Dear design office,

Our customers in teaching and research labs want a small bench centrifuge at each workplace, for the few seconds it takes to bring drops down from a tube's lid and walls. Please design us a tabletop mini centrifuge with one fixed speed. We expect to sell 20,000 a year. It is a middle-priced product.

It has to take at least six 1.5 or 2 ml microtubes at once, the same number of 0.5 or 0.2 ml tubes, and two strips of eight 0.2 ml tubes at the usual 9 mm pitch. The tip of a 1.5 ml tube should see at least 2000 g. Full speed should come within 10 s, and standstill within 10 s of releasing the lid. Users balance by eye, so a mismatch of 0.1 g must not make it walk or rattle.

Shut, it should fit a 200 mm square of bench under a shelf 140 mm up, and weigh no more than 0.7 kg. People will pick it up by the lid. The lid should stay open by itself and let the rotor be seen. The drive must be dead before a finger can get in, and a tube that comes loose must stay inside. No hand action, including changing rotors, may need a tool or more than 15 N.

It runs from our stock wall adapter: 24 V, 1 A, with a 5.5 x 2.1 mm barrel plug. Rooms are at 5 to 40 °C. Drips are common, and the unit is wiped with detergent or 70% ethanol.

We assemble in house and buy from regular suppliers of castings, machined and sheet-metal parts, plastic and rubber mouldings, extrusions, springs and electronics.

Kind regards,
Product management, laboratory equipment

## Design

**How fast, and how wide**

The tip must see 2000 g inside a 200 mm square. A rotor that fills the square could carry tips at a radius of about 90 mm and would need only 4460 rpm. But its tips would run at 42 m/s, and a bigger shell would have to hold them. I choose a small, fast rotor. Tubes at 45° put their tips 49 mm from the axis. At 7000 rpm (733 rad/s) that gives 0.049 x 733² / 9.81 = 2680 g at 36 m/s, or 1.4 times less energy per tube.

Eight places fit. Their rim seats are 13.4 mm across and lie on a radius of 21.7 mm. Ten places would stand 2 x 21.7 x sin 18° = 13.4 mm apart, which leaves under 0.5 mm of material between the seats. An odd number cannot be loaded in opposite pairs.

**Stacking the drive under the dome**

A motor beside the rotor, with a belt, would make the unit lower but needs a second set of bearings. Height is not short, so the motor stands upright under the rotor and drives it directly. The bought 12 V motor is 36 mm across and 50 mm long, and reaches from 20 to 70 mm over the bench. The hub starts at 78 mm, the rotor ends near 103 mm and the dome at 120 mm.

**A shaking force of 2 N in a 5 N machine**

A mismatch of 0.1 g at 40 mm pulls with 0.0001 x 0.04 x 733² = 2.1 N, turning 117 times a second. Bolted down, the motor would pass all of it to a unit that weighs 5 N. Ballast up to the 0.7 kg limit would add only 2 N of weight. So the motor hangs on three rubber buffers, each 2 N/mm across. With about 0.25 kg on them, the first critical speed is √(6000 / 0.25) = 155 rad/s, or 1500 rpm, far below running speed. A second one, estimated at 4000 rpm, is also passed during run-up.

A drawn steel cup holds the motor by its face, so the buffers sit halfway up the drive and not under it, where the rotor would rock on a long lever. The cup has 2 mm of room all round in the housing's opening. A rubber cover closes that opening. It sways with the motor, 1 mm above the deck.

**Starting within 24 W**

The motor has 3 ohm, so on a plain 12 V supply it would start at 4 A, or 48 W. The board's regulator limits it to 1.1 A: at most 13 W at the motor and about 15 W from the adapter. I estimate a run-up of 4 to 6 s. When the lid is released, a changeover switch takes the motor off the regulator and puts it across a resistor, which should stop the rotor in 3 to 4 s.

**Letting the lid go without baring the rotor**

A magnetic catch would let a hand lift the lid in one sweep. A solenoid lock tied to speed would be safest, but adds a coil, speed sensing and an emergency release to a middle-priced product. I use a mechanical latch with a first stage of opening.

The lid's front lip goes about 10 mm down into a gutter, where two sprung hooks pass through its windows. Their flat undersides hold the lid when the unit is lifted by it. The button draws them back 3 mm. The latch spring has a rate of 0.55 N/mm and is shortened by 6 mm, then by 9 mm, so it gives 3.3 to 5 N.

A plunger under the lip then lifts the lid about 7 mm, and its tail frees the switch. The lip is still some 3 mm inside the gutter. At the top the plunger pushes with 1.1 N, against about 0.4 N of lid weight. A hand swings the lid on to 96°, where its heels meet the housing and its weight holds it. The rear feet stand 52 mm behind the axis. The open lid moves the centre of gravity back by about 0.09 x 112 / 0.5 = 20 mm, so the unit stays on its feet.

A rod that presses the plunger down works the lid switch, and with that switch alone it would start the open unit. So the regulator also waits for a reed switch. This stands 28 mm tall on the board and ends 3 mm under the deck. A magnet of 6 x 4 mm, lightly pressed and glued into a hollow post in the lid, closes it from above. I estimate 3 mT at the reed, which needs about 1 mT, and expect it to open once the lip is some 20 mm up. With the lid held lower than that, a rod can still start the motor. This stays open: the lip would be up to 10 mm clear of the gutter, so a less sensitive reed switch or a weaker magnet must cut the supply before the lip leaves it.

**Changing rotors by hand**

A knob or nut would be one more thing to forget. Both rotors snap on a hub with a cone of 10° a side, which centres them, and two flats, which drive them. Two barbed fingers draw the rotor down, and spinning throws them outward, so they hold harder. I estimate 12 N to pull a rotor off. The acetal hub is moulded on a brass core, because the set screw needs a metal thread.

**Materials and processes at 20,000 a year**

This volume pays for moulds. Housing and base are ABS with walls of about 2 mm. Lid and button are polycarbonate, the lid for sight and impact. Latch and plunger slide, so they are acetal. The rotors are glass-filled PA6. Machined aluminium would be about twice as dense, slow the run-up and cost machining on every piece. The tube rotor's load is estimated at 18 MPa with full 2 ml tubes. Adapters are polypropylene and hang in the eight holes by their flanges.

Moulding asks for draft, even walls and hollow posts. The holder is drawn, trimmed, pierced and zinc-plated, the hub core turned, and the hinge pin headed with a knurl that grips one ear. Motor, buffers, switches, magnet, socket and screws are bought.

**Where the drips go**

The deck has a recess with a 2.4 mm kerb round the motor's opening. Water that enters the gutter's windows falls into a bay at the front of the base, in front of a dam, and leaves by four drains. The board stands 22 mm above the floor.

**Order of assembly**

1. Feet, latch, latch spring and washers go on the base.
2. The board follows, with the lid switch and the reed switch soldered on.
3. Motor, holder and buffers are joined, lowered in and screwed from below.
4. The lid spring and plunger go on their tower.
5. The housing, with socket and power switch fitted, is plugged in, lowered and held by four screws from below. The button snaps in.
6. Cover, hub, lid with its magnet, hinge pin and rotor finish the unit.

**Check against the brief**

- Size: met. 160 mm wide, 170 mm from button to hinge heels, 120 mm high when shut. The open lid reaches about 200 mm up and 65 mm further back, so the unit must first be pulled out from under the shelf.
- Mass: met, about 0.5 kg.
- Tubes: met. Eight places, eight adapters of each small size, and two rows of eight at 9 mm.
- 2000 g: met at 7000 rpm with 2680 g, and still 2400 g at 5% less. The middle tubes of a strip run at a radius of only about 30 mm, or 1600 g.
- Start and stop within 10 s: to be tested; estimates are 4 to 6 s and 3 to 4 s.
- Mismatch of 0.1 g: to be tested. The estimated sway is under 0.1 mm, which at full speed puts at most 6 x 0.1 = 0.6 N sideways into the base; rocking adds to it. The sway at the two critical speeds has yet to be worked out.
- Adapter: to be tested, since the board's regulator is not drawn yet. I expect about 15 W of 24 W at the peak of the run-up.
- Drive dead before a finger gets in: missed, since the rotor can still be turning when a hand swings the lid on. The motor's supply should be off at the 7 mm stage, where the lip still covers the gap at the front, and the slits beside it stay under 6 mm; the switching points of the lid switch and the reed switch are to be tested.
- Loose tube: to be tested. A full 2 ml tube of 3.4 g carries 2.2 J at 7000 rpm, reckoned at the speed of its tip, and at most 2.2 x 1.1² = 2.7 J in a lightly loaded rotor.
- Lifting by the lid: to be tested at the hooks. The pin sees 5 / (2 x 7.1) = 0.4 MPa.
- 15 N at the hand: to be tested. Estimates are 5 N for the button, up to 6.5 N to shut the lid, 12 N for the rotor and 5 to 15 N for the adapter's plug, which may leave no slack, so the socket must be bought to a lower plug force. No tool: met, since rotors snap on and off and tubes and adapters just hang in their holes.
- Lid open and see-through: met. It is clear, and at 96° its centre of gravity lies 112 - 73 = 39 mm behind the hinge.
- Drips, wiping and 5 to 40 °C: to be tested.
- Price: not costed.

Some weak spots are unsolved. Nothing senses a badly loaded rotor; the board needs a vibration cut-out. A lightly loaded rotor runs up to a tenth faster, so the regulator must hold the speed and not just the voltage. The lid is no seal against aerosol, and I have to ask you whether your customers need one.

One other must go. Nothing locks the lid during the last seconds of spinning, so a quick hand can reach a slowing rotor. That outweighs the cost of a solenoid lock after all: one must hold the lid at the 7 mm stage until the motor's voltage shows standstill, and how the lid opens without power has to be worked out.
The model below doesn't have the lock yet, and I hold back its release until the lock is in and both it and the reed switch are tested.

design.py (build123d, millimetres) builds the pieces and their assembly, and ends with product, the parts list, where each made piece names the folder of its shop programs. Its other words: bodies: what moves as one, the first standing still; joins: how the copies of a body hold; joints: a tree, each at 0 in the pose drawn; holds_by: the pair that keeps a setting, or hand, or load; stops: copies that meet at the end of a range; followers: pushed along until they touch; springs: their two ends; cables: drawn only; order: each copy with the way it comes from, and how far; show: about six seconds of the product at work; comes_out: pulls right out; beside: lies by the product; prop: only held or worked on; limbs: a latch, tab or flap that bends as part of its piece; yearly: how many are made in a year; spec: the ratings, loads, sizes and flows of such a product; turn: leaves its place by turning. Part 1 of 2:

FILE: design.py
from functools import cache
from math import cos, radians, sin, tan

from build123d import *


WALL, DRAFT, FINE_DRAFT, PLAY = 2.2, 1, 0.6, 0.25

# Housing; outlines are (radius, height)
SKIRT_Z, SKIRT = 7.5, [(82.2, 5), (80.7, 30), (76.7, 56)]
SIDE_X, SIDE_R = 80, 96  # the flatter arch on each side
LEDGE_Y, LEDGE_Z, LEDGE_R = -8, 56, 265
DECK_Z, RECESS_Z = 65, 61.3
DECK = [(39.5, RECESS_Z), (45, DECK_Z), (62, DECK_Z), (70.3, 58), (72.5, 52), (73.2, 25)]
GUTTER_Y, GUTTER_R, GUTTER_Z, GUTTER_SLOPE = -76.8, 75, 35.7, 29
HOOK_X, EYE_Z, EYE_R, EYE_TILT, SQUARE, SQUARE_Z = 20, 39.5, 4.5, 8, (5.8, 5), 38.4
WINDOW_W, WINDOW_Z = 6.5, 46
REAR_Y, DECK_REAR_Y, DECK_REAR_LEAN = 70.3, 69, 7  # rear flats, measured at the floor
JACK_X, ROCKER_X, PANEL_Z, ROCKER_BODY, ROCKER_TILT = -18, 14, 24, (19, 12.7), 12

# Lid and hinge
DOME_R, DOME_Z, DOME_ANGLE, DOME_FOOT = 74.7, 45.3, 25, (78.5, 42)
LID_BORE, CATCH_Z, CATCH_R = (74.1, 35), 41.3, 5.2
LIP_GAP, LIP_DRAFT, LIP_LIFT, LIP_LEAD_Z = 0.8, 3, 0.5, 39.7  # the lip leans in, to swing clear of the gutter's wall
HINGE_Y, HINGE_Z, OPEN = 73, 48.5, 96
LID_REAR_Y, LID_REAR_LEAN, LID_REAR_R = 69, 2, 12  # rear flat and its blend
PIN_D, PIN_HEAD, LUG_R, LUG_X, LUG_W, EAR_W, HEEL = 3, (5, 1.2), 3.5, 10, 11, 4, 12
EAR_X = LUG_X + LUG_W + PLAY
PIN_L = 2 * (EAR_X + EAR_W)
KNURL_D, EAR_HOLE = 3.15, 3.1  # the shank slides through both ears, and only the knurl grips

# Button and latch
BUTTON, BUTTON_Z, BUTTON_Y, BUTTON_R, BUTTON_WALL, DIMPLE_D, STROKE = (29.4, 6), 22, -84.5, 50, 1.3, 3, 3
LATCH_Y, LATCH_END, LATCH_Z, LATCH_T, LATCH_W = -69.5, -41, 17, 2.5, 46
HOOK_W, HOOK_R, HOOK_Z, HOOK_TOP, HOOK_RAMP = 5, 75.9, CATCH_Z + 0.4, WINDOW_Z - 0.4, 60
TONGUE, TONGUE_X = (5, 8, 2.9), 7  # on the latch, to guide the button
ARM_Y, ARM_L, ARM_H, ARM_BARB, SLIT = -77.6, 6.4, 1.5, 0.8, 1  # the button's snap arms, behind the skirt
GUIDES = [(-14, -59), (14, -59)]
SPRING_D, SPRING_WIRE, SPRING_L, SPRING_FREE, SPRING_Z = 5.5, 0.5, 15.5, 21.5, 20
SPRING_Y, PEG_L, LATCH_WINDOW = -48, 11.5, 13
LATCH_BACK, BUTTON_X = LATCH_Y + LATCH_T, BUTTON[0] / 2

# Plunger that lifts the released lid and works the lid switch
PLUNGER_Y, PLUNGER_Z, PLUNGER_ROOF, PLUNGER_WALL, LIFT = -57.5, 24, 54, 1.5, 8
NOSE_W, NOSE_Y, NOSE_Z, NOSE_TOP, TAIL_Y, TAIL_Z = 3.4, GUTTER_Y + 0.8, 38, 44, -42, 49.5
TOWER_W, TOWER_Z, TOWER_BORE = 7.8, PLUNGER_ROOF - LIFT, 5.1
LIFT_SPRING_D, LIFT_WIRE, LIFT_SPRING_L, LIFT_FREE = 4.6, 0.4, 24, 32
LIFT_SPRING_Z = PLUNGER_ROOF - LIFT_SPRING_L

# Base; angles round the ring count from the front
BASE_Z, FLOOR_Z, BASE_R = 6.3, 8.3, 75
RING_R, STUD_R, STUD_Z, STUD_PITCH, FOOT_D, FOOT_NECK = 68, 3.7, 5.5, 10, 9.5, 5
FOOT_ANGLES, SCREW_ANGLES = (0, 140, -140), (40, -40, 130, -130)
SCREW_R, JOINT_Z, BOSS_D, PILOT_D, WASHER_T, RIB, RIB_Z = 65, 46, 6, 2.3, 0.8, 1.4, 14.2
DAM_Y, DRAIN_ANGLES = -50, (-25, -15, 15, 25)  # the bay under the gutter's windows

# Motor, its holder and the isolators
MOTOR_D, MOTOR_L, MOTOR_Z, MOTOR_BOSS, MOTOR_SCREW_X, TAG_Y = 35.8, 50, 20, (13, 6), 12.5, 13.5
SHAFT_D, SHAFT_TOP, SHAFT_FLAT = 3.17, 85.5, 1.2
HOLDER_T, HOLDER_R, HOLDER_BEND, HOLDER_EAR, FLANGE_Z = 1, 18.9, 2.5, 6, 54
MOUNT_R, MOUNT_D, MOUNT_H, SCREW_L, SCREW_HOLE = 28, 10, 15, 5, 3.4
SWAY, KERB_H, COVER_R, COVER_GAP, COVER_GRIP = 2, 2.4, 28.5, 1, 0.25
MOTOR_TOP, MOUNT_Z, KERB_R = MOTOR_Z + MOTOR_L, FLANGE_Z - MOUNT_H, HOLDER_R + HOLDER_T + SWAY

# Board and lid switch
BOARD, BOARD_R, BOARD_Y, BOARD_Z, BOARD_T, BOARD_HOLE_X = (70, 30), 3, -35.5, 30, 1.6, 30
SWITCH, SWITCH_AT, SWITCH_PINS, SWITCH_HOLE, SWITCH_PIN_L = (6.4, 19.8, 9.5), (-19, -46), 7.5, 1.3, 3.8
LEVER_PIVOT, LEVER_L, LEVER_RISE = (0, 7, 11.4), 30, 9
REED, REED_AT, REED_PITCH = (5, 4, 28), (31, -47), 2.5
MAGNET, MAGNET_AT = (6, 4), (34, -50.5, 67.5)  # in the shut lid, over the reed switch
PADS = {"supply +": (27, -25), "supply -": (29.5, -25), "motor +": (-27, -26), "motor -": (-29.5, -26)}
BOARD_TOP, WIRE_FORK = BOARD_Z + BOARD_T, (37, 8)

# Inside the bought power switch; heights count from the rocker's pivot
ROCKER_Z, STEM_D, STEM_L, WELL, WELL_Z, STOP_X = -1.5, 4, 6, (17, 10.4), -9.3, -5.5
TAB, TAB_X, TAB_Z, CONTACT_D, RIDGE_Z, RIDGE_SLOPE, BLADE_END = (0.8, 4.8), 3.5, -17, 1.6, -8.3, 15, -2.3
CLICK_R, CLICK_L, CLICK_SEAT, CLICK_LIFT = 1.2, 5.5, 2, 0.5
CLICK_SPRING_D, CLICK_WIRE, CLICK_FREE = 2.3, 0.35, 6.5
CLICK_Z = (RIDGE_Z * cos(radians(RIDGE_SLOPE)) + TAB[0] / 2 + CLICK_R) / cos(radians(ROCKER_TILT + RIDGE_SLOPE))  # centre of the plunger's tip
CLICK_TOP = CLICK_Z - CLICK_R + CLICK_L

# Hub, and the socket that both rotors share: a cone with two flats
HUB_Z, HUB_H, HUB_FLOOR, SEAT_Z, SOCKET_TOP = 78, 10, 1.8, 79.5, 88.5
SOCKET_R, SOCKET_FLAT, SOCKET_BOSS_R, TAPER, FLAT_PLAY, LEAD_IN = 8, 7.1, 11.3, 10, 0.15, 0.7
FINGER_R, FINGER_W, FINGER_T, FINGER_TIP, FINGER_GAP = 7.7, 4.4, 1.35, 2, 1.3
BARB, BARB_PRELOAD, BARB_ANGLE = 0.7, 0.22, 45  # over the socket's edge; bent so far when seated; flank to the axis
EDGE_Z = SOCKET_TOP - HUB_Z
CREST_Z = EDGE_Z + (BARB - BARB_PRELOAD) / tan(radians(BARB_ANGLE))
CORE_D, CORE_L, CORE_BORE, CORE_GROOVE, GROOVE_Z, SET_SCREW_Z = 8, HUB_H, 3.18, (7, 1.5), 6.5, 2.6
BORE_L = SHAFT_TOP - HUB_Z  # the shaft's end bottoms in the core, and sets the rotor's height

# Rotors and ware
ROTOR_R, CROWN_R, ROTOR_TOP, ROTOR_BOSS_R, PLACES, ROTOR_TURN = 41.7, 31.8, 102.8, 15.5, 8, 5.5
TUBE_TILT, TUBE_R, TUBE_Z, DISH_T, TUBE_HOLE = 35, 21, 98.2, 3.7, 11  # rotor hole for 1.5 and 2 ml tubes
SWING, CRADLE_W = 10, 8.8  # spinning tubes swing out so far, into cradles under the skirt
SPIN_TILT = TUBE_TILT + SWING
TUBE_D, RIM_D, RIM_T, TUBE_L = 10.8, 13, 1.2, 39  # standard 1.5 ml tube
STRIP_L, STRIP_FLAT, STRIP_Z, WING, WING_TILT = 75, 22, 91.5, 12.5, 45
STRIP_PITCH, STRIP_HOLE, STRIP_ROW = 9, 6.2, 7  # strips of eight 0.2 ml tubes
STRIP_BOSS_Y = SOCKET_BOSS_R - SOCKET_R + SOCKET_FLAT
STRIP_HEEL_Y = 5.5  # from here the socket's foot is bevelled parallel to the wings
STRIP_AT, ADAPTERS_AT, ADAPTER_L = (-76, 102), (-75, 145), 16
PCR_MOUTH, PCR_CONE, PCR_DEPTH = 6.2, 17, 13  # standard hole for a 0.2 ml tube
PCR_WALL, PCR_COLLAR, PCR_RIBS = 0.9, 4.5, 4

UP = (Align.CENTER, Align.CENTER, Align.MIN)
BELOW = (Align.CENTER, Align.MAX)


def ring(radius, angle):
    return radius * sin(radians(angle)), -radius * cos(radians(angle))


def flat(y, lean):
    """A rear face that stands on the floor at y and leans forward; its normal points back."""
    return Plane((0, y, 0), x_dir=(-1, 0, 0), z_dir=(0, cos(radians(lean)), sin(radians(lean))))


def slope(y, z, angle):
    """A plane through (0, y, z) that rises toward the rear."""
    return Plane(Pos(0, y, z) * Rot(angle, 0, 0))


def post(d, top, foot=FLOOR_Z - 0.5):
    """A drafted round post, d across at its top."""
    return Pos(0, 0, foot) * Solid.make_cone(d / 2 + (top - foot) * tan(radians(FINE_DRAFT)), d / 2, top - foot)


def pilot(depth):
    """A cored hole for a 2.9 thread-forming screw, from z = 0 down."""
    taper = depth / 2 * tan(radians(FINE_DRAFT))
    return Pos(0, 0, -depth) * Solid.make_cone(PILOT_D / 2 - taper, PILOT_D / 2 + taper, depth)


FLIP = Rot(180, 0, 0)
REAR = flat(REAR_Y, DRAFT)
JACK, ROCKER = (REAR.location * Pos(-x, PANEL_Z) for x in (JACK_X, ROCKER_X))
ROCKER_OFF = ROCKER * Rot(0, -ROCKER_TILT, 0)
HINGE = Pos(0, HINGE_Y, HINGE_Z)
GUTTER_FLOOR = slope(GUTTER_Y, GUTTER_Z, GUTTER_SLOPE)
WING_FACE = slope(STRIP_FLAT / 2, STRIP_Z + WALL, WING_TILT)
SCREWS = [ring(SCREW_R, a) for a in SCREW_ANGLES]
FEET = [ring(RING_R, a) for a in FOOT_ANGLES]
STUDS = [ring(RING_R, a) for a in range(-150, 151, STUD_PITCH) if a not in FOOT_ANGLES + SCREW_ANGLES]
MOUNTS = [ring(MOUNT_R, a) for a in (60, 180, 300)]
MOTOR_SCREWS = [(MOTOR_SCREW_X, 0), (-MOTOR_SCREW_X, 0)]
HOLDER_HOLES = [(0, 0, MOTOR_BOSS[0] + 0.1)] + [(x, y, SCREW_HOLE) for x, y in MOTOR_SCREWS + MOUNTS]
BOARD_POSTS = [(-BOARD_HOLE_X, BOARD_Y), (BOARD_HOLE_X, BOARD_Y)]
POSTS = [(GUIDES, LATCH_Z + LATCH_T + PLAY, 11.3), (BOARD_POSTS, BOARD_Z, 10)]  # places, top, hole depth
SWITCH_PLACE = Pos(*SWITCH_AT, BOARD_TOP) * Rot(0, 0, 90)
LEVER = SWITCH_PLACE * Pos(*LEVER_PIVOT)
TUBE_SEATS = [Rot(0, 0, k * 360 / PLACES) * Pos(TUBE_R, 0, TUBE_Z) * Rot(0, -TUBE_TILT, 0) for k in range(PLACES)]
SPIN_SEATS = [seat * Pos(RIM_D / 2, 0) * Rot(0, -SWING, 0) * Pos(-RIM_D / 2, 0) for seat in TUBE_SEATS]


def under_ledge(drop=0):
    return Pos(0, LEDGE_Y, LEDGE_Z - LEDGE_R) * Solid.make_cylinder(LEDGE_R - drop, 300, Plane.YZ.offset(-150))


@cache
def skirt(inset):
    with BuildPart() as form:
        with BuildSketch(Plane.XZ):
            with BuildLine():
                arc = ThreePointArc(*[(r - inset, z) for r, z in SKIRT])
                Polyline(arc @ 1, arc @ 1 + (-1, 4), (0, 60), (0, SKIRT[0][1]), arc @ 0)
            make_face()
        revolve(axis=Axis.Z)
        for side in (1, -1):
            with Locations((side * (SIDE_X - SIDE_R), 0, 0)):
                Cone(SIDE_R - inset, SIDE_R - inset - 1, 65, rotation=(0, 0, 90), align=UP, mode=Mode.INTERSECT)
        split(bisect_by=REAR.offset(-inset), keep=Keep.BOTTOM)
    return form.part


@cache
def deck(inset):
    with BuildPart() as form:
        with BuildSketch(Plane.XZ) as section:
            Polygon(*[(-r, z) for r, z in DECK], *DECK[::-1], align=None)
            fillet([v for v in section.vertices() if v.Y > DECK[-1][1]], 5)
            if inset:
                offset(amount=-inset)
            split(bisect_by=Plane.YZ)
        revolve(axis=Axis.Z)
        split(bisect_by=flat(DECK_REAR_Y, DECK_REAR_LEAN).offset(-inset), keep=Keep.BOTTOM)
    return form.part


def gutter(gap=0, draft=DRAFT, lift=0):
    """The gutter in front of the deck or, with a gap, the lid's lip that goes into it."""
    flare = 15 * tan(radians(draft))
    with BuildPart() as form:
        with Locations((0, GUTTER_Y + GUTTER_R, 45)):
            Cone(GUTTER_R - gap - flare, GUTTER_R - gap + flare, 30, rotation=(0, 0, 90))
        split(bisect_by=GUTTER_FLOOR.offset(lift))
    return form.part


def housing_room(inset):
    with BuildPart() as room:
        add(skirt(inset))
        add(under_ledge(inset), mode=Mode.INTERSECT)
        split(bisect_by=GUTTER_FLOOR.offset(-inset), keep=Keep.BOTTOM)
        add(deck(inset))
    return room.part


def half_round(radius):
    with BuildSketch() as outline:
        Circle(radius)
        Rectangle(3 * radius, 2 * radius, align=BELOW, mode=Mode.SUBTRACT)
    return outline.sketch


def front_openings(length):
    with BuildPart() as openings:
        with BuildSketch(Plane.XZ.offset(70)):
            with Locations(*[Pos(side * HOOK_X, EYE_Z) * Rot(0, 0, side * EYE_TILT) for side in (1, -1)]):
                add(half_round(EYE_R))
            with Locations((0, SQUARE_Z)):
                Rectangle(*SQUARE)
            with Locations((0, BUTTON_Z)):
                RectangleRounded(BUTTON[0] + 2 * PLAY, BUTTON[1] + 2 * PLAY, 1.5)
        extrude(amount=length)
        Cylinder(-GUTTER_Y - 1, 60, align=UP, mode=Mode.SUBTRACT)
    return openings.part


def gutter_windows():
    """For the two hooks and the plunger."""
    with BuildPart() as windows:
        with BuildSketch(Plane.XY.offset(30)):
            with GridLocations(HOOK_X, 0, 3, 1), Locations((0, -72)):
                Rectangle(WINDOW_W + 0.5, 16)
        extrude(amount=WINDOW_Z - 30, taper=DRAFT)
        Cone(-GUTTER_Y + 0.3, -GUTTER_Y - 0.6, 60, align=UP, mode=Mode.INTERSECT)
    return windows.part


def rear_openings(length):
    with BuildPart() as openings:
        with BuildSketch(JACK):
            Circle(4.1)  # M8 panel socket for a 5.5 x 2.1 barrel plug
        with BuildSketch(ROCKER):
            Rectangle(ROCKER_BODY[0] + 0.2, ROCKER_BODY[1] + 0.2)  # 21 x 15 snap-in rocker
        extrude(amount=length, dir=(0, 1, 0))
    return Pos(0, -WALL - 0.5) * openings.part


def ear_holes(length):
    return [HINGE * Rot(0, 90 * side, 0) * Pos(0, 0, EAR_X) * Solid.make_cylinder(EAR_HOLE / 2, length) for side in (1, -1)]


def make_housing():
    with BuildPart() as room:
        add(housing_room(WALL))
        with Locations(*[(x, y, JOINT_Z) for x, y in SCREWS]):
            Cone(BOSS_D / 2, BOSS_D / 2 + 0.3, 20, align=UP, mode=Mode.SUBTRACT)
        # Two ribs that keep the button level
        with BuildSketch(Plane.XY.offset(BUTTON_Z + BUTTON[1] / 2 + PLAY + 0.1)), Locations((0, LATCH_Y - 1.5)), GridLocations(HOOK_X, 0, 2, 1):
            Rectangle(1.1, 12, align=BELOW)
        extrude(amount=12, taper=-FINE_DRAFT, mode=Mode.SUBTRACT)
    with BuildPart() as housing:
        add(skirt(0))
        add(under_ledge(), mode=Mode.INTERSECT)
        fillet(housing.faces().filter_by(GeomType.CYLINDER).edges().filter_by(lambda edge: edge.center().Y < 60), 0.6)
        add(gutter(), mode=Mode.SUBTRACT)
        # Ears for the pin
        with BuildSketch(Plane.YZ.offset(EAR_X), Plane.YZ.offset(-EAR_X - EAR_W)), Locations((HINGE_Y, HINGE_Z)):
            Circle(LUG_R)
            Polygon((-LUG_R, 0), (-LUG_R - 0.5, -5), (-LUG_R - 0.5, -15), (LUG_R, -3), (LUG_R, 0), align=None)
        extrude(amount=EAR_W)
        add(ear_holes(EAR_W), mode=Mode.SUBTRACT)
        add(deck(0))
        split(bisect_by=Plane.XY.offset(SKIRT_Z))
        add(room.part, mode=Mode.SUBTRACT)
        with Locations(*[(x, y, JOINT_Z) for x, y in SCREWS]):
            add(FLIP * pilot(13), mode=Mode.SUBTRACT)
        # A kerb round the motor's hole keeps spills in the recess
        with Locations((0, 0, RECESS_Z)):
            Cone(KERB_R + RIB + 0.2, KERB_R + RIB - 0.1, KERB_H, align=UP)
            Cone(KERB_R - 0.1, KERB_R + 0.1, 10, mode=Mode.SUBTRACT)
        for opening in (front_openings(15), gutter_windows(), rear_openings(5)):
            add(opening, mode=Mode.SUBTRACT)
    return housing.part


def dome(inset):
    with BuildPart() as form:
        with BuildSketch(Plane.XZ):
            with BuildLine():
                crown = CenterArc((0, DOME_Z), DOME_R - inset, 90, DOME_ANGLE - 90)
                flank = TangentArc(crown @ 1, (DOME_FOOT[0] - inset, DOME_FOOT[1]), tangent=crown % 1)
                Polyline(flank @ 1, (DOME_FOOT[0] - inset, LID_BORE[1]), (0, LID_BORE[1]), crown @ 0)
            make_face()
        revolve(axis=Axis.Z)
        split(bisect_by=flat(LID_REAR_Y, LID_REAR_LEAN).offset(-inset), keep=Keep.BOTTOM)
        fillet(form.faces().filter_by(GeomType.PLANE).sort_by(Axis.Y)[-1].edges().sort_by(Axis.Z)[1:], LID_REAR_R - inset)
    return form.part


def catches(length):
    with BuildPart() as windows:
        with BuildSketch(Plane.XZ.offset(68)):
            with Locations((HOOK_X, CATCH_Z), (-HOOK_X, CATCH_Z)):
                add(half_round(CATCH_R))
        extrude(amount=length)
    return windows.part


def magnet_post():
    """A hollow post that hangs from the dome, with a seat for the magnet in its end."""
    r, depth = MAGNET[0] / 2, MAGNET[1]
    with BuildPart() as form:
        with BuildSketch(Plane.XZ):
            Polygon((r - 0.01, 0), (r + 0.9, 0), (r + 1.2, 30), (r - 0.7, 30), (r - 0.4, depth), (r - 0.01, depth), align=None)
        revolve(axis=Axis.Z)
    return form.part


def make_lid():
    """Drawn shut."""
    with BuildPart() as room:
        add(dome(WALL))
        with Locations((0, 0, LID_BORE[1])):
            Cone(LID_BORE[0], LID_BORE[0] - 2, 90, align=UP, mode=Mode.INTERSECT)
        add(Pos(*MAGNET_AT) * magnet_post(), mode=Mode.SUBTRACT)
    with BuildPart() as lead_ins:  # under the catches, to meet the hooks' ramps
        with BuildSketch(Plane.XY.offset(LIP_LEAD_Z + 1)):
            Circle(LID_BORE[0] - 0.1 - 1 / tan(radians(HOOK_RAMP)))
        extrude(amount=4, dir=(0, 0, -1), taper=HOOK_RAMP - 90)
        with Locations((HOOK_X, -HOOK_R, CATCH_Z), (-HOOK_X, -HOOK_R, CATCH_Z)):
            Box(WINDOW_W, 20, 20, mode=Mode.INTERSECT)
    with BuildPart() as lid:
        add(dome(0))
        # Ribbed lugs whose heels meet the housing when the lid is open
        with BuildSketch(Plane.YZ.offset(LUG_X), Plane.YZ.offset(-LUG_X - LUG_W)), Locations((HINGE_Y, HINGE_Z)):
            Circle(LUG_R)
            Polygon((-7, -LUG_R), (0, -LUG_R), (0, LUG_R), (-7, 1.8), align=None)
            Polygon((0, -LUG_R), (HEEL, HEEL * tan(radians(OPEN - 90 + DRAFT)) - LUG_R), (HEEL, 0), (0, LUG_R), align=None)
            Circle(PIN_D / 2 + 0.1, mode=Mode.SUBTRACT)
        extrude(amount=LUG_W)
        for x in (LUG_X + 2, LUG_X + LUG_W - 2, -LUG_X - 2, 2 - LUG_X - LUG_W):
            for z, y, size in ((HINGE_Z + 2, HINGE_Y + 1, (2.2, 8.5)), (HINGE_Z + 20, HINGE_Y - 6, (1.7, 2))):
                with BuildSketch(Plane.XY.offset(z)), Locations((x, y)):
                    Rectangle(*size, align=BELOW)
            loft()
        add(under_ledge() - gutter(LIP_GAP, LIP_DRAFT, LIP_LIFT), mode=Mode.SUBTRACT)
        add([room.part, catches(10)], mode=Mode.SUBTRACT)
        add(lead_ins.part, mode=Mode.SUBTRACT)
    return lid.part


def pin_outline():
    r, knurl, head, top = PIN_D / 2, KNURL_D / 2, PIN_HEAD[0] / 2, PIN_L + PIN_HEAD[1]
    return [(0, 0), (r - 0.5, 0), (r, 1), (r, PIN_L - EAR_W - 0.1), (knurl, PIN_L - EAR_W), (knurl, PIN_L), (head, PIN_L), (head, top), (0, top)]


def make_hinge_pin():  # pointed, with a raised knurl under its head
    with BuildPart() as pin:
        with BuildSketch(Plane.XZ):
            Polygon(*pin_outline(), align=None)
        revolve(axis=Axis.Z)
    return pin.part


def tower(gap, top, foot):
    """The base's square post for the plunger or, with a gap, a face of the plunger's cap."""
    with BuildPart() as form:
        with BuildSketch(Plane.XY.offset(top)), Locations((0, PLUNGER_Y)):
            RectangleRounded(TOWER_W + 2 * gap, TOWER_W + 2 * gap, 1.5 + gap)
        extrude(amount=top - foot, dir=(0, 0, -1), taper=-FINE_DRAFT)
    return form.part


def make_plunger():
    """A cap that sheds drips off its spring. The nose lies under the lid's lip, the tail over the switch's lever."""
    front, back, top = PLUNGER_Y - TOWER_W / 2, PLUNGER_Y + TOWER_W / 2, PLUNGER_ROOF + PLUNGER_WALL
    with BuildPart() as plunger:
        with BuildSketch(Plane.YZ):
            Polygon((NOSE_Y, NOSE_Z), (front, NOSE_Z), (front, WINDOW_Z), (NOSE_Y + 3.6, WINDOW_Z), (NOSE_Y + 3.2, NOSE_TOP), (NOSE_Y + 0.1, NOSE_TOP), align=None)
            Polygon((back, TAIL_Z), (TAIL_Y, TAIL_Z), (TAIL_Y - 0.1, TAIL_Z + 2), (back, PLUNGER_ROOF), align=None)
        extrude(amount=NOSE_W, both=True)
        with BuildSketch(Plane.XY.offset(NOSE_Z)), Locations((0, PLUNGER_Y)):
            Rectangle(NOSE_W, 50)
        extrude(amount=top - NOSE_Z, taper=DRAFT, mode=Mode.INTERSECT)
        add(tower(0.1 + PLUNGER_WALL, top, PLUNGER_Z))
        add(tower(0.1, PLUNGER_ROOF, PLUNGER_Z), mode=Mode.SUBTRACT)
    return plunger.part


def make_lid_spring():
    return tube_shape(LIFT_SPRING_D, LIFT_SPRING_D - 2 * LIFT_WIRE, LIFT_SPRING_L)


def pedestals(inset):
    """The bores of the base's hollow posts or, with an inset, the posts themselves."""
    kinds = (SCREWS, 6.6, JOINT_Z), (MOUNTS, 7.4, MOUNT_Z), (BOARD_POSTS, 3.6, BOARD_Z - 10)
    return [Pos(x, y) * post(d + 2 * inset, top - 2 + inset, BASE_Z - 1) for places, d, top in kinds for x, y in places]


def tower_core(inset=0):
    return Pos(0, PLUNGER_Y) * post(TOWER_BORE + 2 * inset, LIFT_SPRING_Z - 2 + inset, BASE_Z - 1)


def make_base():
    with BuildPart() as base:
        # Posts, latch rails and the spring's seat
        add([*pedestals(2), tower(0, TOWER_Z, BASE_Z + 1)])
        with Locations(*[(x, y, JOINT_Z) for x, y in SCREWS]):  # cups that locate the housing's bosses
            Cone(BOSS_D / 2 + 1.9, BOSS_D / 2 + 1.8, 2, align=UP)
            Cone(BOSS_D / 2 + 0.15, BOSS_D / 2 + 0.7, 2, align=UP, mode=Mode.SUBTRACT)
        add([Pos(x, y) * post(BOSS_D, top, top - depth - 0.5) for places, top, depth in POSTS for x, y in places])
        seat, cheek = SPRING_Y + SPRING_L, SPRING_D / 2 + PLAY + RIB / 2
        ribs = [((x, LATCH_END - 13), (RIB, 26), LATCH_Z) for x in (-8, 8)]
        ribs += [((side * ((LATCH_W + RIB) / 2 + PLAY), LATCH_END - 9), (RIB, 21), LATCH_Z + LATCH_T) for side in (1, -1)]
        ribs += [((x, seat - 2), (RIB, 6), top) for x, top in ((-cheek, SPRING_Z + 2), (0, SPRING_Z - SPRING_D / 2), (cheek, SPRING_Z + 2))]
        ribs += [((0, seat + 1), (2 * cheek + RIB + 1, 2), SPRING_Z + 3)]
        ribs += [((WIRE_FORK[0] + side * 2.3, WIRE_FORK[1]), (3, RIB), RIB_Z + 3) for side in (1, -1)]
        ribs += [((0, DAM_Y), (2 * BASE_R, RIB), RIB_Z)]  # dam against spills
        for at, size, top in ribs:
            with BuildSketch(Plane.XY.offset(top)), Locations(at):
                Rectangle(*size)
            extrude(amount=top - BASE_Z - 1, dir=(0, 0, -1), taper=-FINE_DRAFT)
        # Ribs that carry the motor's posts out to the case screws
        with BuildSketch(Plane.XZ), Locations((MOUNT_R, RIB_Z)):
            Trapezoid(RIB + 0.2, RIB_Z - BASE_Z - 1, 90 - FINE_DRAFT, align=BELOW)
        revolve(axis=Axis.Z)
        for angle in SCREW_ANGLES:
            with BuildSketch(Plane.XY.offset(RIB_Z)), Locations(ring(MOUNT_R, angle)):
                Rectangle(RIB, SCREW_R - MOUNT_R, rotation=angle, align=BELOW)
            extrude(amount=RIB_Z - BASE_Z - 1, dir=(0, 0, -1), taper=-FINE_DRAFT)
        split(bisect_by=Plane.XY.offset(BASE_Z))
        with BuildSketch(Plane.XZ):
            Polygon((0, BASE_Z), (BASE_R, BASE_Z), (BASE_R + 0.8, 7.8), (82, 7.8), (82, 9.8), (BASE_R - 0.4, 9.8), (BASE_R - 1.2, FLOOR_Z), (0, FLOOR_Z), align=None)
        revolve(axis=Axis.Z)
        add(skirt(WALL + PLAY), mode=Mode.INTERSECT)
        with Locations(*[(x, y, STUD_Z) for x, y in STUDS]):
            Sphere(STUD_R, arc_size2=0, align=None)
            Cylinder(STUD_R, 1, align=UP)
        with Locations(*[(x, y, STUD_Z - 1.5) for x, y in STUDS]):
            Cone(1.5, 1.9, 5, align=UP, mode=Mode.SUBTRACT)
        add([*pedestals(0), tower_core()], mode=Mode.SUBTRACT)
        add(Pos(0, PLUNGER_Y, LIFT_SPRING_Z) * FLIP * post(TOWER_BORE, 0, -LIFT_SPRING_L), mode=Mode.SUBTRACT)
        add([Pos(x, y, top) * pilot(depth) for places, top, depth in POSTS for x, y in places], mode=Mode.SUBTRACT)
        for places, top, d in ((SCREWS, JOINT_Z, 3.2), (MOUNTS, MOUNT_Z, SCREW_HOLE), (FEET, FLOOR_Z, FOOT_NECK)):
            with Locations(*[(x, y, top) for x, y in places]):
                Hole(d / 2, 3)
        with BuildSketch(Plane.XY.offset(BASE_Z)), Locations((0, 4)), GridLocations(100, 4.5, 2, 8):  # vents
            SlotOverall(16, 2)
        with BuildSketch(Plane.XY.offset(BASE_Z)), Locations(*[Pos(*ring(RING_R, a)) * Rot(0, 0, a) for a in DRAIN_ANGLES]):  # drains
            SlotOverall(9, 2.4, rotation=90)
        extrude(amount=3, mode=Mode.SUBTRACT)
    return base.part


def make_foot():
    with BuildPart() as foot:
        with BuildSketch(Plane.XZ) as section:
            Polygon((0, FLOOR_Z), (1, FLOOR_Z), (1.1, 4.3), (2.4, 3.5), (2.5, 0), (FOOT_D / 2 - 0.1, 0), (FOOT_D / 2, BASE_Z), (FOOT_NECK / 2, BASE_Z), (FOOT_NECK / 2, FLOOR_Z),
                    (3.2, FLOOR_Z), (3.2, FLOOR_Z + 0.5), (2, FLOOR_Z + 2.7), (0, FLOOR_Z + 2.7), align=None)
            fillet(section.vertices().sort_by_distance((FOOT_D / 2, 0))[0], 0.6)
        revolve(axis=Axis.Z)
    return foot.part


def make_latch():
    with BuildPart() as hooks:
        with BuildSketch(Plane.XZ):
            Polygon((0, HOOK_Z), (HOOK_R, HOOK_Z), (HOOK_R, HOOK_Z + 0.4), (HOOK_R - (HOOK_TOP - HOOK_Z - 0.4) / tan(radians(HOOK_RAMP)), HOOK_TOP), (0, HOOK_TOP), align=None)
        revolve(axis=Axis.Z)
        with BuildSketch(Plane.XZ.offset(0.4 - LATCH_BACK)), Locations((HOOK_X, WINDOW_Z), (-HOOK_X, WINDOW_Z)):
            Rectangle(HOOK_W, 6, align=BELOW)
        extrude(amount=10, mode=Mode.INTERSECT)
    with BuildPart() as latch:
        with BuildSketch(Plane.XY.offset(LATCH_Z)):
            with Locations((0, LATCH_END)):
                Rectangle(LATCH_W, LATCH_END - LATCH_BACK + 1, align=BELOW)
                Rectangle(LATCH_WINDOW, LATCH_END - LATCH_BACK + 1, align=BELOW, mode=Mode.SUBTRACT)
            with Locations(*[(x, y - STROKE / 2) for x, y in GUIDES]):
                SlotOverall(BOSS_D + STROKE + 0.1, BOSS_D + 0.5, rotation=90, mode=Mode.SUBTRACT)
        extrude(amount=LATCH_T)
        with BuildSketch(Plane.XY.offset(LATCH_Z)):  # walls for the button and the spring
            for y, width in ((LATCH_BACK, 2 * HOOK_X), (SPRING_Y, LATCH_WINDOW + 5)):
                with Locations((0, y - LATCH_T / 2)):
                    Rectangle(width, LATCH_T + 0.1)
        extrude(amount=BUTTON_Z + 4 - LATCH_Z, taper=FINE_DRAFT)
        for x in (HOOK_X, -HOOK_X):
            for z, back, size in ((LATCH_Z, 0.4, (LATCH_W - 2 * HOOK_X, 3)), (HOOK_Z, -0.4, (HOOK_W, 2.5))):
                with BuildSketch(Plane.XY.offset(z)), Locations((x, LATCH_BACK + back)):
                    Rectangle(*size, align=BELOW)
            loft()
        add(hooks.part)
        with Locations((0, SPRING_Y + (PEG_L - 1) / 2, SPRING_Z)):
            Cylinder(SPRING_D / 2 - SPRING_WIRE - 0.3, PEG_L + 1, rotation=(90, 0, 0))
        with Locations((TONGUE_X, LATCH_Y + 0.5 - TONGUE[1] / 2, BUTTON_Z), (-TONGUE_X, LATCH_Y + 0.5 - TONGUE[1] / 2, BUTTON_Z)):
            Box(*TONGUE)
    return latch.part


def button_pockets():
    with BuildPart() as pockets:
        with BuildSketch(Plane.XZ.offset(-LATCH_Y)), Locations((0, BUTTON_Z)):
            Rectangle(BUTTON[0] - 2 * BUTTON_WALL + 0.1, BUTTON[1] - 2 * BUTTON_WALL + 0.1)
            Rectangle(1.1, BUTTON[1], mode=Mode.SUBTRACT)
        extrude(amount=14, taper=FINE_DRAFT)
        with Locations((0, BUTTON_Y + BUTTON_R, BUTTON_Z)):
            Cylinder(BUTTON_R - 1.6, 10, rotation=(0, 0, 90), mode=Mode.INTERSECT)
        # Open under the latch's tongues, so that the button lifts off them with the housing
        with BuildSketch(Plane.XZ.offset(-LATCH_Y)), Locations((0, BUTTON_Z)), GridLocations(2 * TONGUE_X, 0, 2, 1):
            Rectangle(TONGUE[0] + 1, BUTTON[1] / 2 + 1, align=BELOW)
        extrude(amount=TONGUE[1], taper=FINE_DRAFT)
    return pockets.part


def make_button():
    with BuildPart() as button:
        with BuildSketch(Plane.XZ.offset(-LATCH_Y)), Locations((0, BUTTON_Z)):
            RectangleRounded(BUTTON[0] + 0.1, BUTTON[1] + 0.1, 1.4)
        extrude(amount=16, taper=FINE_DRAFT)
        with Locations((0, BUTTON_Y + BUTTON_R, BUTTON_Z)):
            Cylinder(BUTTON_R, 10, rotation=(0, 0, 90), mode=Mode.INTERSECT)
        fillet(button.faces().sort_by(Axis.Y)[0].edges(), 0.6)
        with BuildSketch(Plane.XZ.offset(-BUTTON_Y - 0.2)), Locations((0, BUTTON_Z + 0.4)):
            Circle(DIMPLE_D / 2)
        extrude(amount=1, taper=-30, mode=Mode.SUBTRACT)
        # A snap arm in each end wall
        with Locations((0, ARM_Y + (ARM_L - SLIT) / 2, BUTTON_Z)), GridLocations(BUTTON[0], 0, 2, 1):
            Box(4, ARM_L + SLIT, ARM_H + 2 * SLIT, mode=Mode.SUBTRACT)
        with BuildSketch(Plane.XY.offset(BUTTON_Z)):
            with Locations((BUTTON_X, ARM_Y)):
                Polygon((-2, 0), (ARM_BARB, 0), (ARM_BARB, 0.6), (0, 4), (0, ARM_L), (-2, ARM_L), align=None)
            mirror(about=Plane.YZ)
        extrude(amount=ARM_H / 2, both=True)
        add(button_pockets(), mode=Mode.SUBTRACT)
    return button.part


def tube_shape(outside, inside, length):
    with BuildPart() as part:
        Cylinder(outside / 2, length, align=UP)
        Cylinder(inside / 2, length, align=UP, mode=Mode.SUBTRACT)
    return part.part


def make_latch_spring():
    return tube_shape(SPRING_D, SPRING_D - 2 * SPRING_WIRE, SPRING_L)


def drawn_cup(inset):
    """All that lies under the holder's sheet or, with its thickness as inset, under its top face."""
    r, top, flange, reach = HOLDER_R + inset, MOTOR_TOP + inset, FLANGE_Z + inset, 2 * MOUNT_R
    with BuildPart() as form:
        with BuildSketch(Plane.XZ) as section:
            Polygon((0, MOUNT_Z), (reach, MOUNT_Z), (reach, flange), (r, flange), (r, top), (0, top), align=None)
            fillet(section.vertices().sort_by_distance((r, top))[0], HOLDER_BEND + inset)
            fillet(section.vertices().sort_by_distance((r, flange))[0], 4 * HOLDER_T - inset)
        revolve(axis=Axis.Z)
    return form.part


def make_motor_holder():  # a drawn cup with three ears; the motor hangs in it by its boss and face screws
    with BuildPart() as holder:
        add(drawn_cup(HOLDER_T))
        add(drawn_cup(0), mode=Mode.SUBTRACT)
        with BuildSketch() as outline:
            Circle(HOLDER_R + 6)
            with PolarLocations(MOUNT_R / 2, 3, start_angle=90):
                SlotCenterToCenter(MOUNT_R, 2 * HOLDER_EAR)
            fillet(outline.vertices().sort_by_distance((0, 0))[:6], 2)
        extrude(amount=SHAFT_TOP, mode=Mode.INTERSECT)
        with BuildSketch():
            for x, y, d in HOLDER_HOLES:
                with Locations((x, y)):
                    Circle(d / 2)
        extrude(amount=SHAFT_TOP, mode=Mode.SUBTRACT)
    return holder.part


def make_isolator():  # a rubber buffer with a tapped steel end on each side
    with BuildPart() as isolator:
        Cylinder(MOUNT_D / 2, MOUNT_H, align=UP)
        with Locations((0, 0, 0), (0, 0, MOUNT_H)):
            Cylinder(1.5, 2 * SCREW_L, mode=Mode.SUBTRACT)
    return isolator.part


def make_motor():
    with BuildPart() as motor:
        Cylinder(MOTOR_D / 2, MOTOR_L, align=UP)
        fillet(motor.edges().sort_by(Axis.Z)[-1], 1.5)
        with Locations((0, 0, -3)):
            Cylinder(MOTOR_BOSS[0] / 2, MOTOR_L + MOTOR_BOSS[1] + 3, align=UP)
        fillet(motor.edges().sort_by(Axis.Z)[-1], 0.8)
        with Locations((0, TAG_Y, -3), (0, -TAG_Y, -3)):
            Box(3.5, 0.6, 6)
        with Locations(*[(x, y, MOTOR_L) for x, y in MOTOR_SCREWS]):
            Hole(1.5, SCREW_L)
        Cylinder(SHAFT_D / 2 + 0.02, 130, mode=Mode.SUBTRACT)
    return motor.part


def make_motor_shaft():
    with BuildPart() as shaft:
        with Locations((0, 0, -3)):
            Cylinder(SHAFT_D / 2, SHAFT_TOP - MOTOR_Z + 3, align=UP)
        chamfer(shaft.edges().sort_by(Axis.Z)[-1], 0.6)
        with Locations((0, -SHAFT_FLAT - 1, HUB_Z - MOTOR_Z - 0.5)):
            Box(SHAFT_D, 2, BORE_L + 1, align=UP, mode=Mode.SUBTRACT)
    return shaft.part


def make_motor_cover():
    """Drawn free: stretched over the motor's boss and holder. It sways with them, clear of the deck and its kerb."""
    cup, boss = HOLDER_R + HOLDER_T - COVER_GRIP, MOTOR_BOSS[0] / 2 - COVER_GRIP
    seat, hem = MOTOR_TOP + HOLDER_T, RECESS_Z + COVER_GAP
    heads = [(MOTOR_SCREW_X + x, seat + z) for x, z in ((-3.5, 0), (-2, 1.7), (2, 1.7), (3.4, 0))]  # room for the screws
    with BuildPart() as cover:
        with BuildSketch(Plane.XZ) as section:
            shoulder = (19, 73.5)
            Polygon((boss, seat), *heads, (cup, seat), (cup, 65.5), (23.8, 65.5), (25.1, hem + 1), (25.3, hem), (COVER_R, hem), (COVER_R - 0.2, hem + 1),
                    (26.4, hem + 1.2), (24.8, 66.8), shoulder, (boss, seat + 3), align=None)
            fillet(section.vertices().sort_by_distance(shoulder)[0], 3)
            fillet(section.vertices().sort_by_distance((cup, seat))[0], HOLDER_BEND + HOLDER_T - COVER_GRIP)
        revolve(axis=Axis.Z)
    return cover.part


def make_hub_core():  # knurled, and tapped for the set screw
    with BuildPart() as core:
        Cylinder(CORE_D / 2, CORE_L, align=UP)
        Cylinder(CORE_BORE / 2, BORE_L, align=UP, mode=Mode.SUBTRACT)
        with Locations((0, 0, GROOVE_Z)):
            add(tube_shape(CORE_D + 1, *CORE_GROOVE), mode=Mode.SUBTRACT)
        with BuildSketch(Plane.XZ), Locations((0, SET_SCREW_Z)):
            Circle(1.5)
        extrude(amount=CORE_D, mode=Mode.SUBTRACT)
    return core.part


def socket(top, play=0):
    """The cone that centres a rotor, from the hub's foot up to top. Only its two driving flats have play."""
    low, high = ((SOCKET_TOP - z) * tan(radians(TAPER)) for z in (HUB_Z, top))
    with BuildPart() as form:
        with Locations((0, 0, HUB_Z)):
            Cone(SOCKET_R + low, SOCKET_R + high, top - HUB_Z, rotation=(0, 0, 90), align=UP)
        with BuildSketch(Plane.YZ), Locations((0, HUB_Z)):
            Trapezoid(2 * (SOCKET_FLAT + low - play), top - HUB_Z, 90 - TAPER, align=(Align.CENTER, Align.MIN))
        extrude(amount=2 * SOCKET_R, both=True, mode=Mode.INTERSECT)
    return form.part


def socket_mouth(rotor):
    return rotor.faces().filter_by(Plane.XY).filter_by_position(Axis.Z, SEAT_Z - 0.01, SEAT_Z + 0.01)[0].inner_wires()[0].edges()


def key_notches():
    """The way to the set screw, and its twin for balance."""
    with BuildPart() as notches:
        with BuildSketch(Plane.XZ):
            Trapezoid(3.5, SET_SCREW_Z + 1.8, 90 - DRAFT, align=(Align.CENTER, Align.MIN))
        extrude(amount=SOCKET_BOSS_R, both=True)
    return notches.part


def make_hub():  # the barbs' flanks draw the rotor down on the cone
    crest, back, top = SOCKET_R + BARB, FINGER_R - FINGER_T, EDGE_Z + FINGER_TIP
    with BuildPart() as fingers:
        with BuildSketch(Plane.XZ):
            Polygon((0, 0), (FINGER_R - 0.1, 0), (FINGER_R, CREST_Z - (crest - FINGER_R) / tan(radians(BARB_ANGLE))), (crest, CREST_Z), (crest, CREST_Z + 0.3),
                    (FINGER_R - 0.2, top), (0, top), align=None)
        revolve(axis=Axis.Z)
        with BuildSketch(Plane.XZ) as between:
            Polygon((0.1 - back, HUB_FLOOR), (back - 0.1, HUB_FLOOR), (back + 0.1, top), (-back - 0.1, top), align=None)
            fillet(between.vertices().group_by(Axis.Y)[0], 0.4)
        extrude(amount=crest, both=True, mode=Mode.SUBTRACT)
        with BuildSketch():
            Rectangle(20, FINGER_W)
        extrude(amount=15, taper=FINE_DRAFT, mode=Mode.INTERSECT)
    with BuildPart() as room:  # behind and beside the fingers
        with BuildSketch(Plane.XZ), Locations((back - FINGER_GAP / 2, HUB_FLOOR)):
            Trapezoid(FINGER_GAP + 0.1, HUB_H, 90 - FINE_DRAFT, rotation=180, align=BELOW)
        revolve(axis=Axis.Z)
        Box(5.6, 30, 30, mode=Mode.SUBTRACT)
        with BuildPart():
            with BuildSketch():
                Rectangle(30, FINGER_W + 2)
            extrude(amount=HUB_H, taper=-FINE_DRAFT)
            Cylinder(back - FINGER_GAP / 2, 30, mode=Mode.SUBTRACT)
    with BuildPart() as hub:
        add(Pos(0, 0, -HUB_Z) * socket(HUB_Z + HUB_H, FLAT_PLAY))
        chamfer(hub.edges().group_by(Axis.Z)[-1], LEAD_IN)
        add([room.part, key_notches()], mode=Mode.SUBTRACT)
        add(fingers.part)
        Cylinder(CORE_BORE, BORE_L, align=UP, mode=Mode.SUBTRACT)
        add(make_hub_core(), mode=Mode.SUBTRACT)
    return hub.part


def dish(r, depth=0):
    """A point of the rotor's dish, which is square to the spinning tubes, or of a face so far under it."""
    seat = SPIN_SEATS[0].position
    return r, seat.Z + (r - seat.X) * tan(radians(SPIN_TILT)) - depth / cos(radians(SPIN_TILT))


def tube_hole():
    """A bore along the spinning tube, eased inward for the hanging one, with a lead-in and a flat seat for the rim."""
    r, rim = TUBE_HOLE / 2, RIM_D / 2 + 0.2
    with BuildPart() as hole:
        with BuildSketch(Plane.XZ):
            Polygon((0, -30), (r, -30), (r, -0.4), (r + 0.5, 0), (rim, 0), (rim + 1.6, 1.45), (0, 1.45), align=None)
        revolve(axis=Axis.Z)
        add(SPIN_SEATS[0].inverse() * TUBE_SEATS[0] * Pos(0, 0, -8) * Solid.make_cylinder(TUBE_D / 2, 8))
    return hole.part


def make_tube_rotor():
    with BuildPart() as cradles:  # under the skirt; the bores hollow them
        with BuildSketch(Plane.XZ):
            Polygon((31.5, 93.5), (36.8, 88.2), (40, 88.2), (31.3, 98), align=None)
        revolve(axis=Axis.Z)
        with BuildSketch(Plane.XY.offset(88)), PolarLocations(33, PLACES):
            Rectangle(18, CRADLE_W)
        extrude(amount=13, taper=-DRAFT, mode=Mode.INTERSECT)
    with BuildPart() as rotor:
        with BuildSketch(Plane.XZ) as section:
            crown, hem = [dish(27.05, -0.1), (CROWN_R, ROTOR_TOP)], [(38.2, 87.6), (ROTOR_R + 0.8, 88.6)]
            Polygon((0, SEAT_Z), (SOCKET_BOSS_R, SEAT_Z), (SOCKET_BOSS_R + 0.1, SOCKET_TOP - WALL), (13.1, SOCKET_TOP - WALL), (13.3, HUB_Z), (ROTOR_BOSS_R - 0.1, HUB_Z),
                    dish(ROTOR_BOSS_R + 0.1, DISH_T), dish(28.2, DISH_T), (30, 99.5), (30.6, 97.2), *hem, (33.3, 98.3), *crown[::-1], (12.75, SOCKET_TOP), (0, SOCKET_TOP), align=None)
            for corners, radius in ((crown, 3), (hem, 1.2)):
                fillet([section.vertices().sort_by_distance(p)[0] for p in corners], radius)
        revolve(axis=Axis.Z)
        add(socket(SOCKET_TOP + 1), mode=Mode.SUBTRACT)
        chamfer(socket_mouth(rotor), LEAD_IN)
        add(cradles.part)
        with Locations(*SPIN_SEATS):
            add(tube_hole(), mode=Mode.SUBTRACT)
    return rotor.part


def strip_holes():
    with BuildPart() as holes:
        with BuildSketch(WING_FACE), Locations((0, STRIP_ROW)), GridLocations(STRIP_PITCH, 0, 8, 1):
            Circle(STRIP_HOLE / 2)
        extrude(amount=-WALL)
    return holes.part


def strip_windows(length):
    with BuildPart() as windows:
        with BuildSketch(Plane.YZ.offset(SOCKET_R - 2)), Locations((0, STRIP_Z - 0.5)):
            Rectangle(FINGER_W + 2, STRIP_Z - SOCKET_TOP - 0.5, align=BELOW)
        extrude(amount=length)
        mirror(about=Plane.YZ)
    return windows.part


def make_strip_rotor():
    with BuildPart() as rotor:
        with BuildSketch(Plane.XY.offset(STRIP_Z)), Locations((0, STRIP_FLAT / 2 + 1)):
            Rectangle(STRIP_L, STRIP_FLAT / 2 + 1, align=BELOW)
        extrude(amount=WALL)
        split(bisect_by=WING_FACE.offset(-WALL))
        with BuildSketch(WING_FACE) as wing:
            Polygon((-STRIP_L / 2, -1), (STRIP_L / 2, -1), (STRIP_L / 2, WING), (-STRIP_L / 2, WING), align=None)
            fillet(wing.vertices().group_by(Axis.Y)[-1], 3.5)
        extrude(amount=-WALL)
        split(bisect_by=Plane.XY.offset(STRIP_Z))
        add(strip_holes(), mode=Mode.SUBTRACT)
        mirror(about=Plane.XZ)
        with Locations((0, 0, STRIP_Z + WALL)):
            Cone(6.8, 5.2, 3, align=UP)
        # Socket with two windows for the hub's barbs
        with BuildPart():
            with BuildSketch(Plane.XY.offset(SEAT_Z)):
                Rectangle(3 * SOCKET_BOSS_R, 2 * STRIP_BOSS_Y)
            extrude(amount=STRIP_Z - SEAT_Z, taper=-DRAFT)
            with BuildSketch(Plane.XY.offset(SEAT_Z)):
                Circle(SOCKET_BOSS_R)
            extrude(amount=STRIP_Z - SEAT_Z, taper=-DRAFT, mode=Mode.INTERSECT)
        add(socket(STRIP_Z), mode=Mode.SUBTRACT)
        chamfer(socket_mouth(rotor), LEAD_IN)
        for side in (1, -1):
            split(bisect_by=slope(side * STRIP_HEEL_Y, SEAT_Z, side * WING_TILT))
        with Locations((0, 0, STRIP_Z)):
            Cone(5.2, 3.8, 3.2, align=UP, mode=Mode.SUBTRACT)
        add(strip_windows(6), mode=Mode.SUBTRACT)
    return rotor.part


def adapter(bore):
    """A sleeve that hangs in a 1.5 ml hole by its flange; origin on top of the flange."""
    with BuildPart() as sleeve:
        with BuildSketch(Plane.XZ):
            Polygon(*bore, (TUBE_D / 2 - 0.5, -ADAPTER_L), (TUBE_D / 2 - 0.15, 1 - ADAPTER_L), (TUBE_D / 2, -RIM_T), (RIM_D / 2, -RIM_T), (RIM_D / 2, 0), align=None)
        revolve(axis=Axis.Z)
    return sleeve.part


def make_adapter_05():  # hole of 8.1 for a 0.5 ml tube
    return adapter([(4.55, 0), (4.1, -0.5), (4.05, -2), (4.2, -ADAPTER_L)])

def pcr_cone(depth, wall=0):
    """A point of the standard hole for a 0.2 ml tube, or of a face so far outside it."""
    return PCR_MOUTH / 2 - depth * tan(radians(PCR_CONE / 2)) + wall, -depth


def make_adapter_02():  # cored out from below; ribs brace the cone against the sleeve as it spins
    with BuildPart() as ribs:
        with BuildSketch(Plane.XY.offset(-PCR_DEPTH)), PolarLocations(TUBE_D / 4, PCR_RIBS):
            Rectangle(TUBE_D / 2 - 1, PCR_WALL)
        extrude(amount=PCR_DEPTH - RIM_T, taper=-FINE_DRAFT)
        with BuildSketch(Plane.XZ):
            Polygon((0, 0), (0, -PCR_DEPTH), pcr_cone(PCR_DEPTH, PCR_WALL / 2), pcr_cone(0, PCR_WALL / 2), align=None)
        revolve(axis=Axis.Z, mode=Mode.SUBTRACT)
    with BuildPart() as sleeve:
        add(adapter([pcr_cone(0), pcr_cone(PCR_DEPTH), pcr_cone(PCR_DEPTH, PCR_WALL), pcr_cone(PCR_COLLAR, PCR_WALL), (4.35, -PCR_COLLAR), (4.47, -ADAPTER_L)]))
        add(ribs.part)
    return sleeve.part


def make_tube():
    """Origin under the rim."""
    tip = RIM_T - TUBE_L
    with BuildPart() as tube:
        with BuildSketch(Plane.XZ) as section:
            Polygon((0, tip), (1.6, tip), (TUBE_D / 2 - 0.1, tip + 18), (TUBE_D / 2, 0), (RIM_D / 2, 0), (RIM_D / 2, RIM_T + 1), (3.7, RIM_T + 1), (3.5, 1), (0, 1), align=None)
            fillet(section.vertices().sort_by_distance((1.6, tip))[0], 1.8)
            Polygon((0, tip + 1), (0.9, tip + 1), (TUBE_D / 2 - 1, tip + 18), (TUBE_D / 2 - 0.9, 0), (0, 0), align=None, mode=Mode.SUBTRACT)
        revolve(axis=Axis.Z)
        with BuildSketch(Plane.XY.offset(RIM_T)):
            Polygon((4.5, -4.6), (9, -2.5), (9, 2.5), (4.5, 4.6), align=None)
            with Locations((-8, 0)):
                Rectangle(5, 4)
        extrude(amount=1)
    return tube.part


def make_board():
    with BuildPart() as board:
        with BuildSketch():
            RectangleRounded(*BOARD, BOARD_R)
            with GridLocations(2 * BOARD_HOLE_X, 0, 2, 1):
                Circle(1.6, mode=Mode.SUBTRACT)
            with Locations((SWITCH_AT[0], SWITCH_AT[1] - BOARD_Y)), GridLocations(SWITCH_PINS, 0, 3, 1):
                Circle(SWITCH_HOLE / 2, mode=Mode.SUBTRACT)
            with Locations((REED_AT[0], REED_AT[1] - BOARD_Y)), GridLocations(REED_PITCH, 0, 2, 1):
                Circle(0.5, mode=Mode.SUBTRACT)
        extrude(amount=BOARD_T)
    return board.part


def make_switch():
    with BuildPart() as switch:
        Box(*SWITCH, align=UP)
        with GridLocations(0, SWITCH_PINS, 1, 3):
            Cylinder(0.55, 2 * SWITCH_PIN_L)
        with Locations(LEVER_PIVOT):
            Box(SWITCH[0], 3, 4)
            Box(4, 4, 3, mode=Mode.SUBTRACT)
            Cylinder(0.65, 5.4, rotation=(0, 90, 0), mode=Mode.SUBTRACT)
    return switch.part


def make_reed_switch():  # stands up on the board, to come near the lid's magnet
    with BuildPart() as reed:
        Box(*REED, align=UP)
        with GridLocations(REED_PITCH, 0, 2, 1):
            Cylinder(0.3, 2 * SWITCH_PIN_L)
    return reed.part


def make_magnet():
    with BuildPart() as magnet:
        Cylinder(MAGNET[0] / 2, MAGNET[1], align=UP)
    return magnet.part


def make_switch_lever():
    with BuildPart() as lever:
        Box(3.6, LEVER_L, 0.4, align=(Align.CENTER, Align.MAX, Align.CENTER))
        Cylinder(0.6, 5.3, rotation=(0, 90, 0))
    return lever.part


def make_rocker_body():
    with BuildPart() as body:
        Box(21, 15, 2, align=UP)
        with BuildSketch(Plane.XZ):
            half = ROCKER_BODY[0] / 2
            Polygon((0, 0), (0, -11), (half, -11), (half, -7), (half + 0.6, -WALL), (half, -WALL), (half, 0), align=None)
            mirror(about=Plane.YZ)
        extrude(amount=ROCKER_BODY[1] / 2, both=True)
        with BuildSketch(Plane.XZ):  # a well for the contacts, with a ledge that stops the rocker at off
            end = WELL[0] / 2
            ledge = [(x, ROCKER_Z / cos(radians(ROCKER_TILT)) + x * tan(radians(ROCKER_TILT))) for x in (-end, STOP_X)]
            Polygon(*ledge, (STOP_X, WELL_Z), (end, WELL_Z), (end, 2), (-end, 2), align=None)
        extrude(amount=WELL[1] / 2, both=True, mode=Mode.SUBTRACT)
        add([make_contact_blade(), make_fixed_contact()], mode=Mode.SUBTRACT)
        Cylinder(1.05, 12, rotation=(90, 0, 0), mode=Mode.SUBTRACT)
    return body.part


def make_rocker():
    with BuildPart() as rocker:
        with BuildSketch(Plane.XZ):
            Polygon((-7.5, ROCKER_Z), (7.5, ROCKER_Z), (7, 4), (0, 3), (-7, 4), align=None)
        extrude(amount=5, both=True)
        Cylinder(1, 11.9, rotation=(90, 0, 0))
        with Locations((0, 0, -STEM_L)):  # a stem, bored for the plunger and its spring
            Cylinder(STEM_D / 2, STEM_L, align=UP)
            Cylinder(CLICK_R + 0.05, STEM_L + CLICK_SEAT, align=UP, mode=Mode.SUBTRACT)
    return rocker.part


def make_rocker_spring():
    return tube_shape(CLICK_SPRING_D, CLICK_SPRING_D - 2 * CLICK_WIRE, CLICK_SEAT - CLICK_TOP)


def make_rocker_plunger():  # its round tip snaps over the blade's ridge and joins the blade to the fixed contact
    with BuildPart() as plunger:
        with BuildSketch(Plane.XZ):
            with BuildLine():
                tip = CenterArc((0, 0), CLICK_R, -90, 90)
                Polyline(tip @ 1, (CLICK_R, CLICK_L - CLICK_R), (0, CLICK_L - CLICK_R), tip @ 0)
            make_face()
        revolve(axis=Axis.Z)
    return plunger.part


def make_contact_blade():  # the supply's terminal, bent to a ridge under the pivot; its end bears on the well's floor
    ridge = [(x, RIDGE_Z - abs(x) * tan(radians(RIDGE_SLOPE))) for x in (TAB_X, 0, BLADE_END)]
    with BuildPart() as blade:
        with BuildLine(Plane.XZ):
            FilletPolyline((TAB_X, TAB_Z), *ridge, radius=1.5 * TAB[0])
        with BuildSketch(Plane.XY.offset(TAB_Z)), Locations((TAB_X, 0)):
            Rectangle(*TAB)
        sweep()
    return blade.part


def make_fixed_contact():  # the load's terminal; its rivet stops the plunger at on
    tip = (Rot(0, ROCKER_TILT, 0) * Pos(0, 0, CLICK_Z)).position
    with BuildPart() as contact:
        with Locations((-TAB_X, 0, TAB_Z)):
            Box(*TAB, tip.Z + CLICK_R - TAB_Z, align=UP)
        with BuildSketch(Plane.YZ.offset(-TAB_X)), Locations((0, tip.Z)):
            Circle(CONTACT_D / 2)
        extrude(amount=TAB_X + tip.X - CLICK_R)
    return contact.part


def make_jack():
    with BuildPart() as jack:
        with BuildSketch(Plane.XZ):
            Polygon((0, -13), (3.25, -13), (3.25, -8), (4, -8), (4, 0), (5, 0), (5, 2), (2.8, 2), (2.8, -7.5), (1, -7.5), (1, 0), (0, 0), align=None)
        revolve(axis=Axis.Z)
    return jack.part


def nut(d, flats, height):
    with BuildPart() as hexagon:
        with BuildSketch():
            RegularPolygon(flats / 2, 6, major_radius=False)
            Circle(d / 2, mode=Mode.SUBTRACT)
        extrude(amount=height)
    return hexagon.part
